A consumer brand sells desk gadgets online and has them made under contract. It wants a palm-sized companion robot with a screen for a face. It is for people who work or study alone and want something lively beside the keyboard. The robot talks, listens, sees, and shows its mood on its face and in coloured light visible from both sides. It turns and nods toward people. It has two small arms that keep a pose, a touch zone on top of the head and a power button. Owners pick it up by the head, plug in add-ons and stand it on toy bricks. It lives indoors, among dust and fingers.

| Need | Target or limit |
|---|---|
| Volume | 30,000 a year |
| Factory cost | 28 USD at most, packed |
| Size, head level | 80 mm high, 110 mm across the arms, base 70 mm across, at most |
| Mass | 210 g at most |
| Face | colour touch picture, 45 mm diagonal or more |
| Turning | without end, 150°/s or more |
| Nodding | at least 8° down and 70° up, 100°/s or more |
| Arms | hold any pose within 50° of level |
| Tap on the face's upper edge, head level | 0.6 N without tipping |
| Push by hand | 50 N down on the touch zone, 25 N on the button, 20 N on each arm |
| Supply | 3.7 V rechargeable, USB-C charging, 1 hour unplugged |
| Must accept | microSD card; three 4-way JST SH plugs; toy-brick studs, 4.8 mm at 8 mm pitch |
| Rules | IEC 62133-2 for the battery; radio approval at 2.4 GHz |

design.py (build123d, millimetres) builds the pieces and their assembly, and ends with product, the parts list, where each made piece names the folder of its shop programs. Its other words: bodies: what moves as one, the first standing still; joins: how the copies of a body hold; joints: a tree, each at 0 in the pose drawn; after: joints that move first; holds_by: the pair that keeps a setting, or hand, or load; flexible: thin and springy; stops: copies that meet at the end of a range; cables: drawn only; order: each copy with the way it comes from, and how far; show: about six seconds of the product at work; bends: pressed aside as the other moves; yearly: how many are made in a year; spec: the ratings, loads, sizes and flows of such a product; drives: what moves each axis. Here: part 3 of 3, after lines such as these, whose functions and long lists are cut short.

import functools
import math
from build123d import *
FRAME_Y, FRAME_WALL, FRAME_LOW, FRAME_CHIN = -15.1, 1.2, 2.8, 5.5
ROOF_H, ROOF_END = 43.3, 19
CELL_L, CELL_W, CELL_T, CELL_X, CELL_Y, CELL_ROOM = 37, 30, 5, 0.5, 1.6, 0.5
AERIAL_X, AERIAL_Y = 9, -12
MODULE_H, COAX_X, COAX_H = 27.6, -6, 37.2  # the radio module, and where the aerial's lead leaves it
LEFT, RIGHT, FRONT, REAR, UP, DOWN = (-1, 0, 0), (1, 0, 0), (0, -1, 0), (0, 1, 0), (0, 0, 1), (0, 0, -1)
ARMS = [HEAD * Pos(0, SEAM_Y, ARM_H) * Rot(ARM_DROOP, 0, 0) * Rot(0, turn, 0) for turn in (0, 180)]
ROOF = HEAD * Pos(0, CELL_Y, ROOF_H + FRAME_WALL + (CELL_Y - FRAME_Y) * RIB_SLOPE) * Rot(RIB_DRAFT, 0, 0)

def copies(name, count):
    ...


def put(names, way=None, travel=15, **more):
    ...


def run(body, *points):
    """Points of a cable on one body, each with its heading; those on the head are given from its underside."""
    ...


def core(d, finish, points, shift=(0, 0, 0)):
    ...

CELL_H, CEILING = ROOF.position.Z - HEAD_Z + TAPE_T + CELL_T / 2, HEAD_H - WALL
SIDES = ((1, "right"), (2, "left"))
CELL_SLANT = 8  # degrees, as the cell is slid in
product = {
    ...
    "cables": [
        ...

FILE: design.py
        core(0.8, "grey plastic", run(  # the aerial's coaxial lead
            "head", ((COAX_X, FRAME_Y - 0.9, COAX_H), UP), ((0, FRAME_Y - 0.9, ROOF_H - 1), (1, 0, 0.3)), ((AERIAL_X, FRAME_Y - 0.9, CEILING - 4), UP),
            ((AERIAL_X, AERIAL_Y - 1, CEILING - 1.1), (0, 1, 0.05)), ((AERIAL_X, AERIAL_Y + 2, CEILING - 0.8), REAR))),
    ],
    "order": [
        put("Base top-1"), put("Pan bush-1", UP),
        {"group": "neck", "steps": [
            put("Neck right-1"), put(["Tilt servo-1", "Tilt servo output-1"], LEFT, 30), put(copies("Servo screw", 2), LEFT, 25),
            put(["Pan servo-1", "Pan servo output-1"], LEFT), put("Neck left-1", LEFT), put(copies("Neck screw", 3), LEFT, 25)]},
        put("@neck", UP), put("Wave washer-1", DOWN), put("Retainer-1", DOWN), put(copies("Retainer screw", 4), DOWN), put("Pan horn-1", DOWN), put("Horn screw-1", DOWN),
        {"group": "sole", "steps": [put("Base bottom-1"), put("Weight-1", UP), put("Weight pad-1", UP)]},
        put("@sole", DOWN), put(copies("Base screw", 3), DOWN), put("Foot ring-1", DOWN),
        put("Frame-1", UP, 45),  # the servo leads stand out of the neck's left bore, and run up the cheek's slot
        put("Trunnion-1", RIGHT), put(copies("Pivot screw", 4)[:2], RIGHT), put("Tilt hub-1", RIGHT), put("Horn screw-2", RIGHT),
        put("Trunnion-2", LEFT), put(copies("Pivot screw", 4)[2:], LEFT),  # the servos' plugs are passed through it, one after the other
        {"group": "port side", "steps": [put("Port board-1"), put("Strip header-1", RIGHT)]},
        put("@port side", RIGHT), put(copies("Board screw", 4)[:2], RIGHT),
        {"group": "power side", "steps": [put("Power board-1"), put(["Switch-1", "Switch plunger-1"], LEFT), put("Strip header-2", LEFT)]},
        put("@power side", LEFT), put(copies("Board screw", 4)[2:], LEFT),
        *[step for (k, side), out, back in zip(SIDES, (RIGHT, LEFT), (LEFT, RIGHT)) for step in (
            {"group": f"{side} strip", "steps": [put(f"Light strip-{k}"), put(f"Strip socket-{k}", back), put(f"Mic duct-{k}", out)]},
            put(f"@{side} strip", out), put(copies("Strip screw", 4)[2 * k - 2:2 * k], out), put(f"Light guide-{k}", out))],
        {"group": "face", "steps": [  # all its cables are plugged into the main board on the bench
            put("Main board-1"), put("Sensor boot-1", FRONT), put("Camera-1", FRONT), put("Display pad-1", FRONT),
            {"group": "screen", "steps": [put("Display-1"), put("Window-1", FRONT)]}, put("@screen", FRONT)]},
        put("@face", FRONT), put(copies("Main board screw", 2), FRONT),  # the two flat cables are plugged into the side boards now, in the open
        put("Front shell-1", FRONT, 30), put(copies("Frame screw", 4), REAR, 55), put("Aerial-1", path=[[0, 0, -2], [0, 45, 0]]),
        {"group": "cell", "steps": [put("Cell-1"), put("Cell tape-1", DOWN)]},  # it goes in and out over the rear bosses, with only the rear shell off
        put("@cell", Vector(REAR).rotate(Axis.X, CELL_SLANT), 45, turn={"at": list((ROOF * Pos(0, -CELL_W / 2, 0)).position), "axis": RIGHT, "angle": CELL_SLANT}),
        *[step for k, side in SIDES for step in (
            {"group": f"{side} arm", "steps": [put(f"Shoulder-{k}"), put(f"Friction ring-{k}", (3 - 2 * k, 0, 0), 25),
                                               put(f"Mitten cup-{k}", (ARMS[k - 1] * Pos(DOWN)).position - ARMS[k - 1].position),
                                               put(f"Mitten cap-{k}", (ARMS[k - 1] * Pos(UP)).position - ARMS[k - 1].position)]},
            put(f"@{side} arm", REAR, 45))],
        {"group": "back", "steps": [put("Rear shell-1"), put("Top panel-1", UP),
                                    {"group": "touch", "steps": [put("Touch board-1"), put("Ferrite sheet-1", DOWN)]}, put("@touch", path=[[0, 0, -3], [0, -30, 0]]),
                                    put("Speaker-1", FRONT, 35), put("Button-1", FRONT, 35), put("Button pad-1", FRONT, 35)]},
        put("@back", REAR, 40), put(copies("Shell screw", 4), REAR),
    ],
    "show": [
        {"light": True, "seconds": 0.4},
        {"move": {"pan": 45, "tilt": 15}, "seconds": 0.7},
        {"move": {"tilt": -8}, "seconds": 0.4},
        {"move": {"tilt": 15, "right arm": 60, "left arm": -45}, "seconds": 0.6},
        {"move": {"pan": -30, "right arm": -45, "left arm": 60}, "seconds": 0.8},
        {"move": {"tilt": 75, "right arm": 55, "left arm": 55}, "seconds": 1},
        {"move": {"pan": 360, "tilt": 0, "right arm": 0, "left arm": 0}, "seconds": 2.4},
    ],
    "spec": {"grams": 187, "volts": 3.7, "size": [None, 61.5, 70.5],
             "loads": [{"on": "Top panel-1", "newtons": 50, "way": DOWN}, {"joint": "button", "newtons": 25}, *[{"joint": f"{side} arm", "newtons": 20} for _, side in SIDES]]},  # by a hand
}
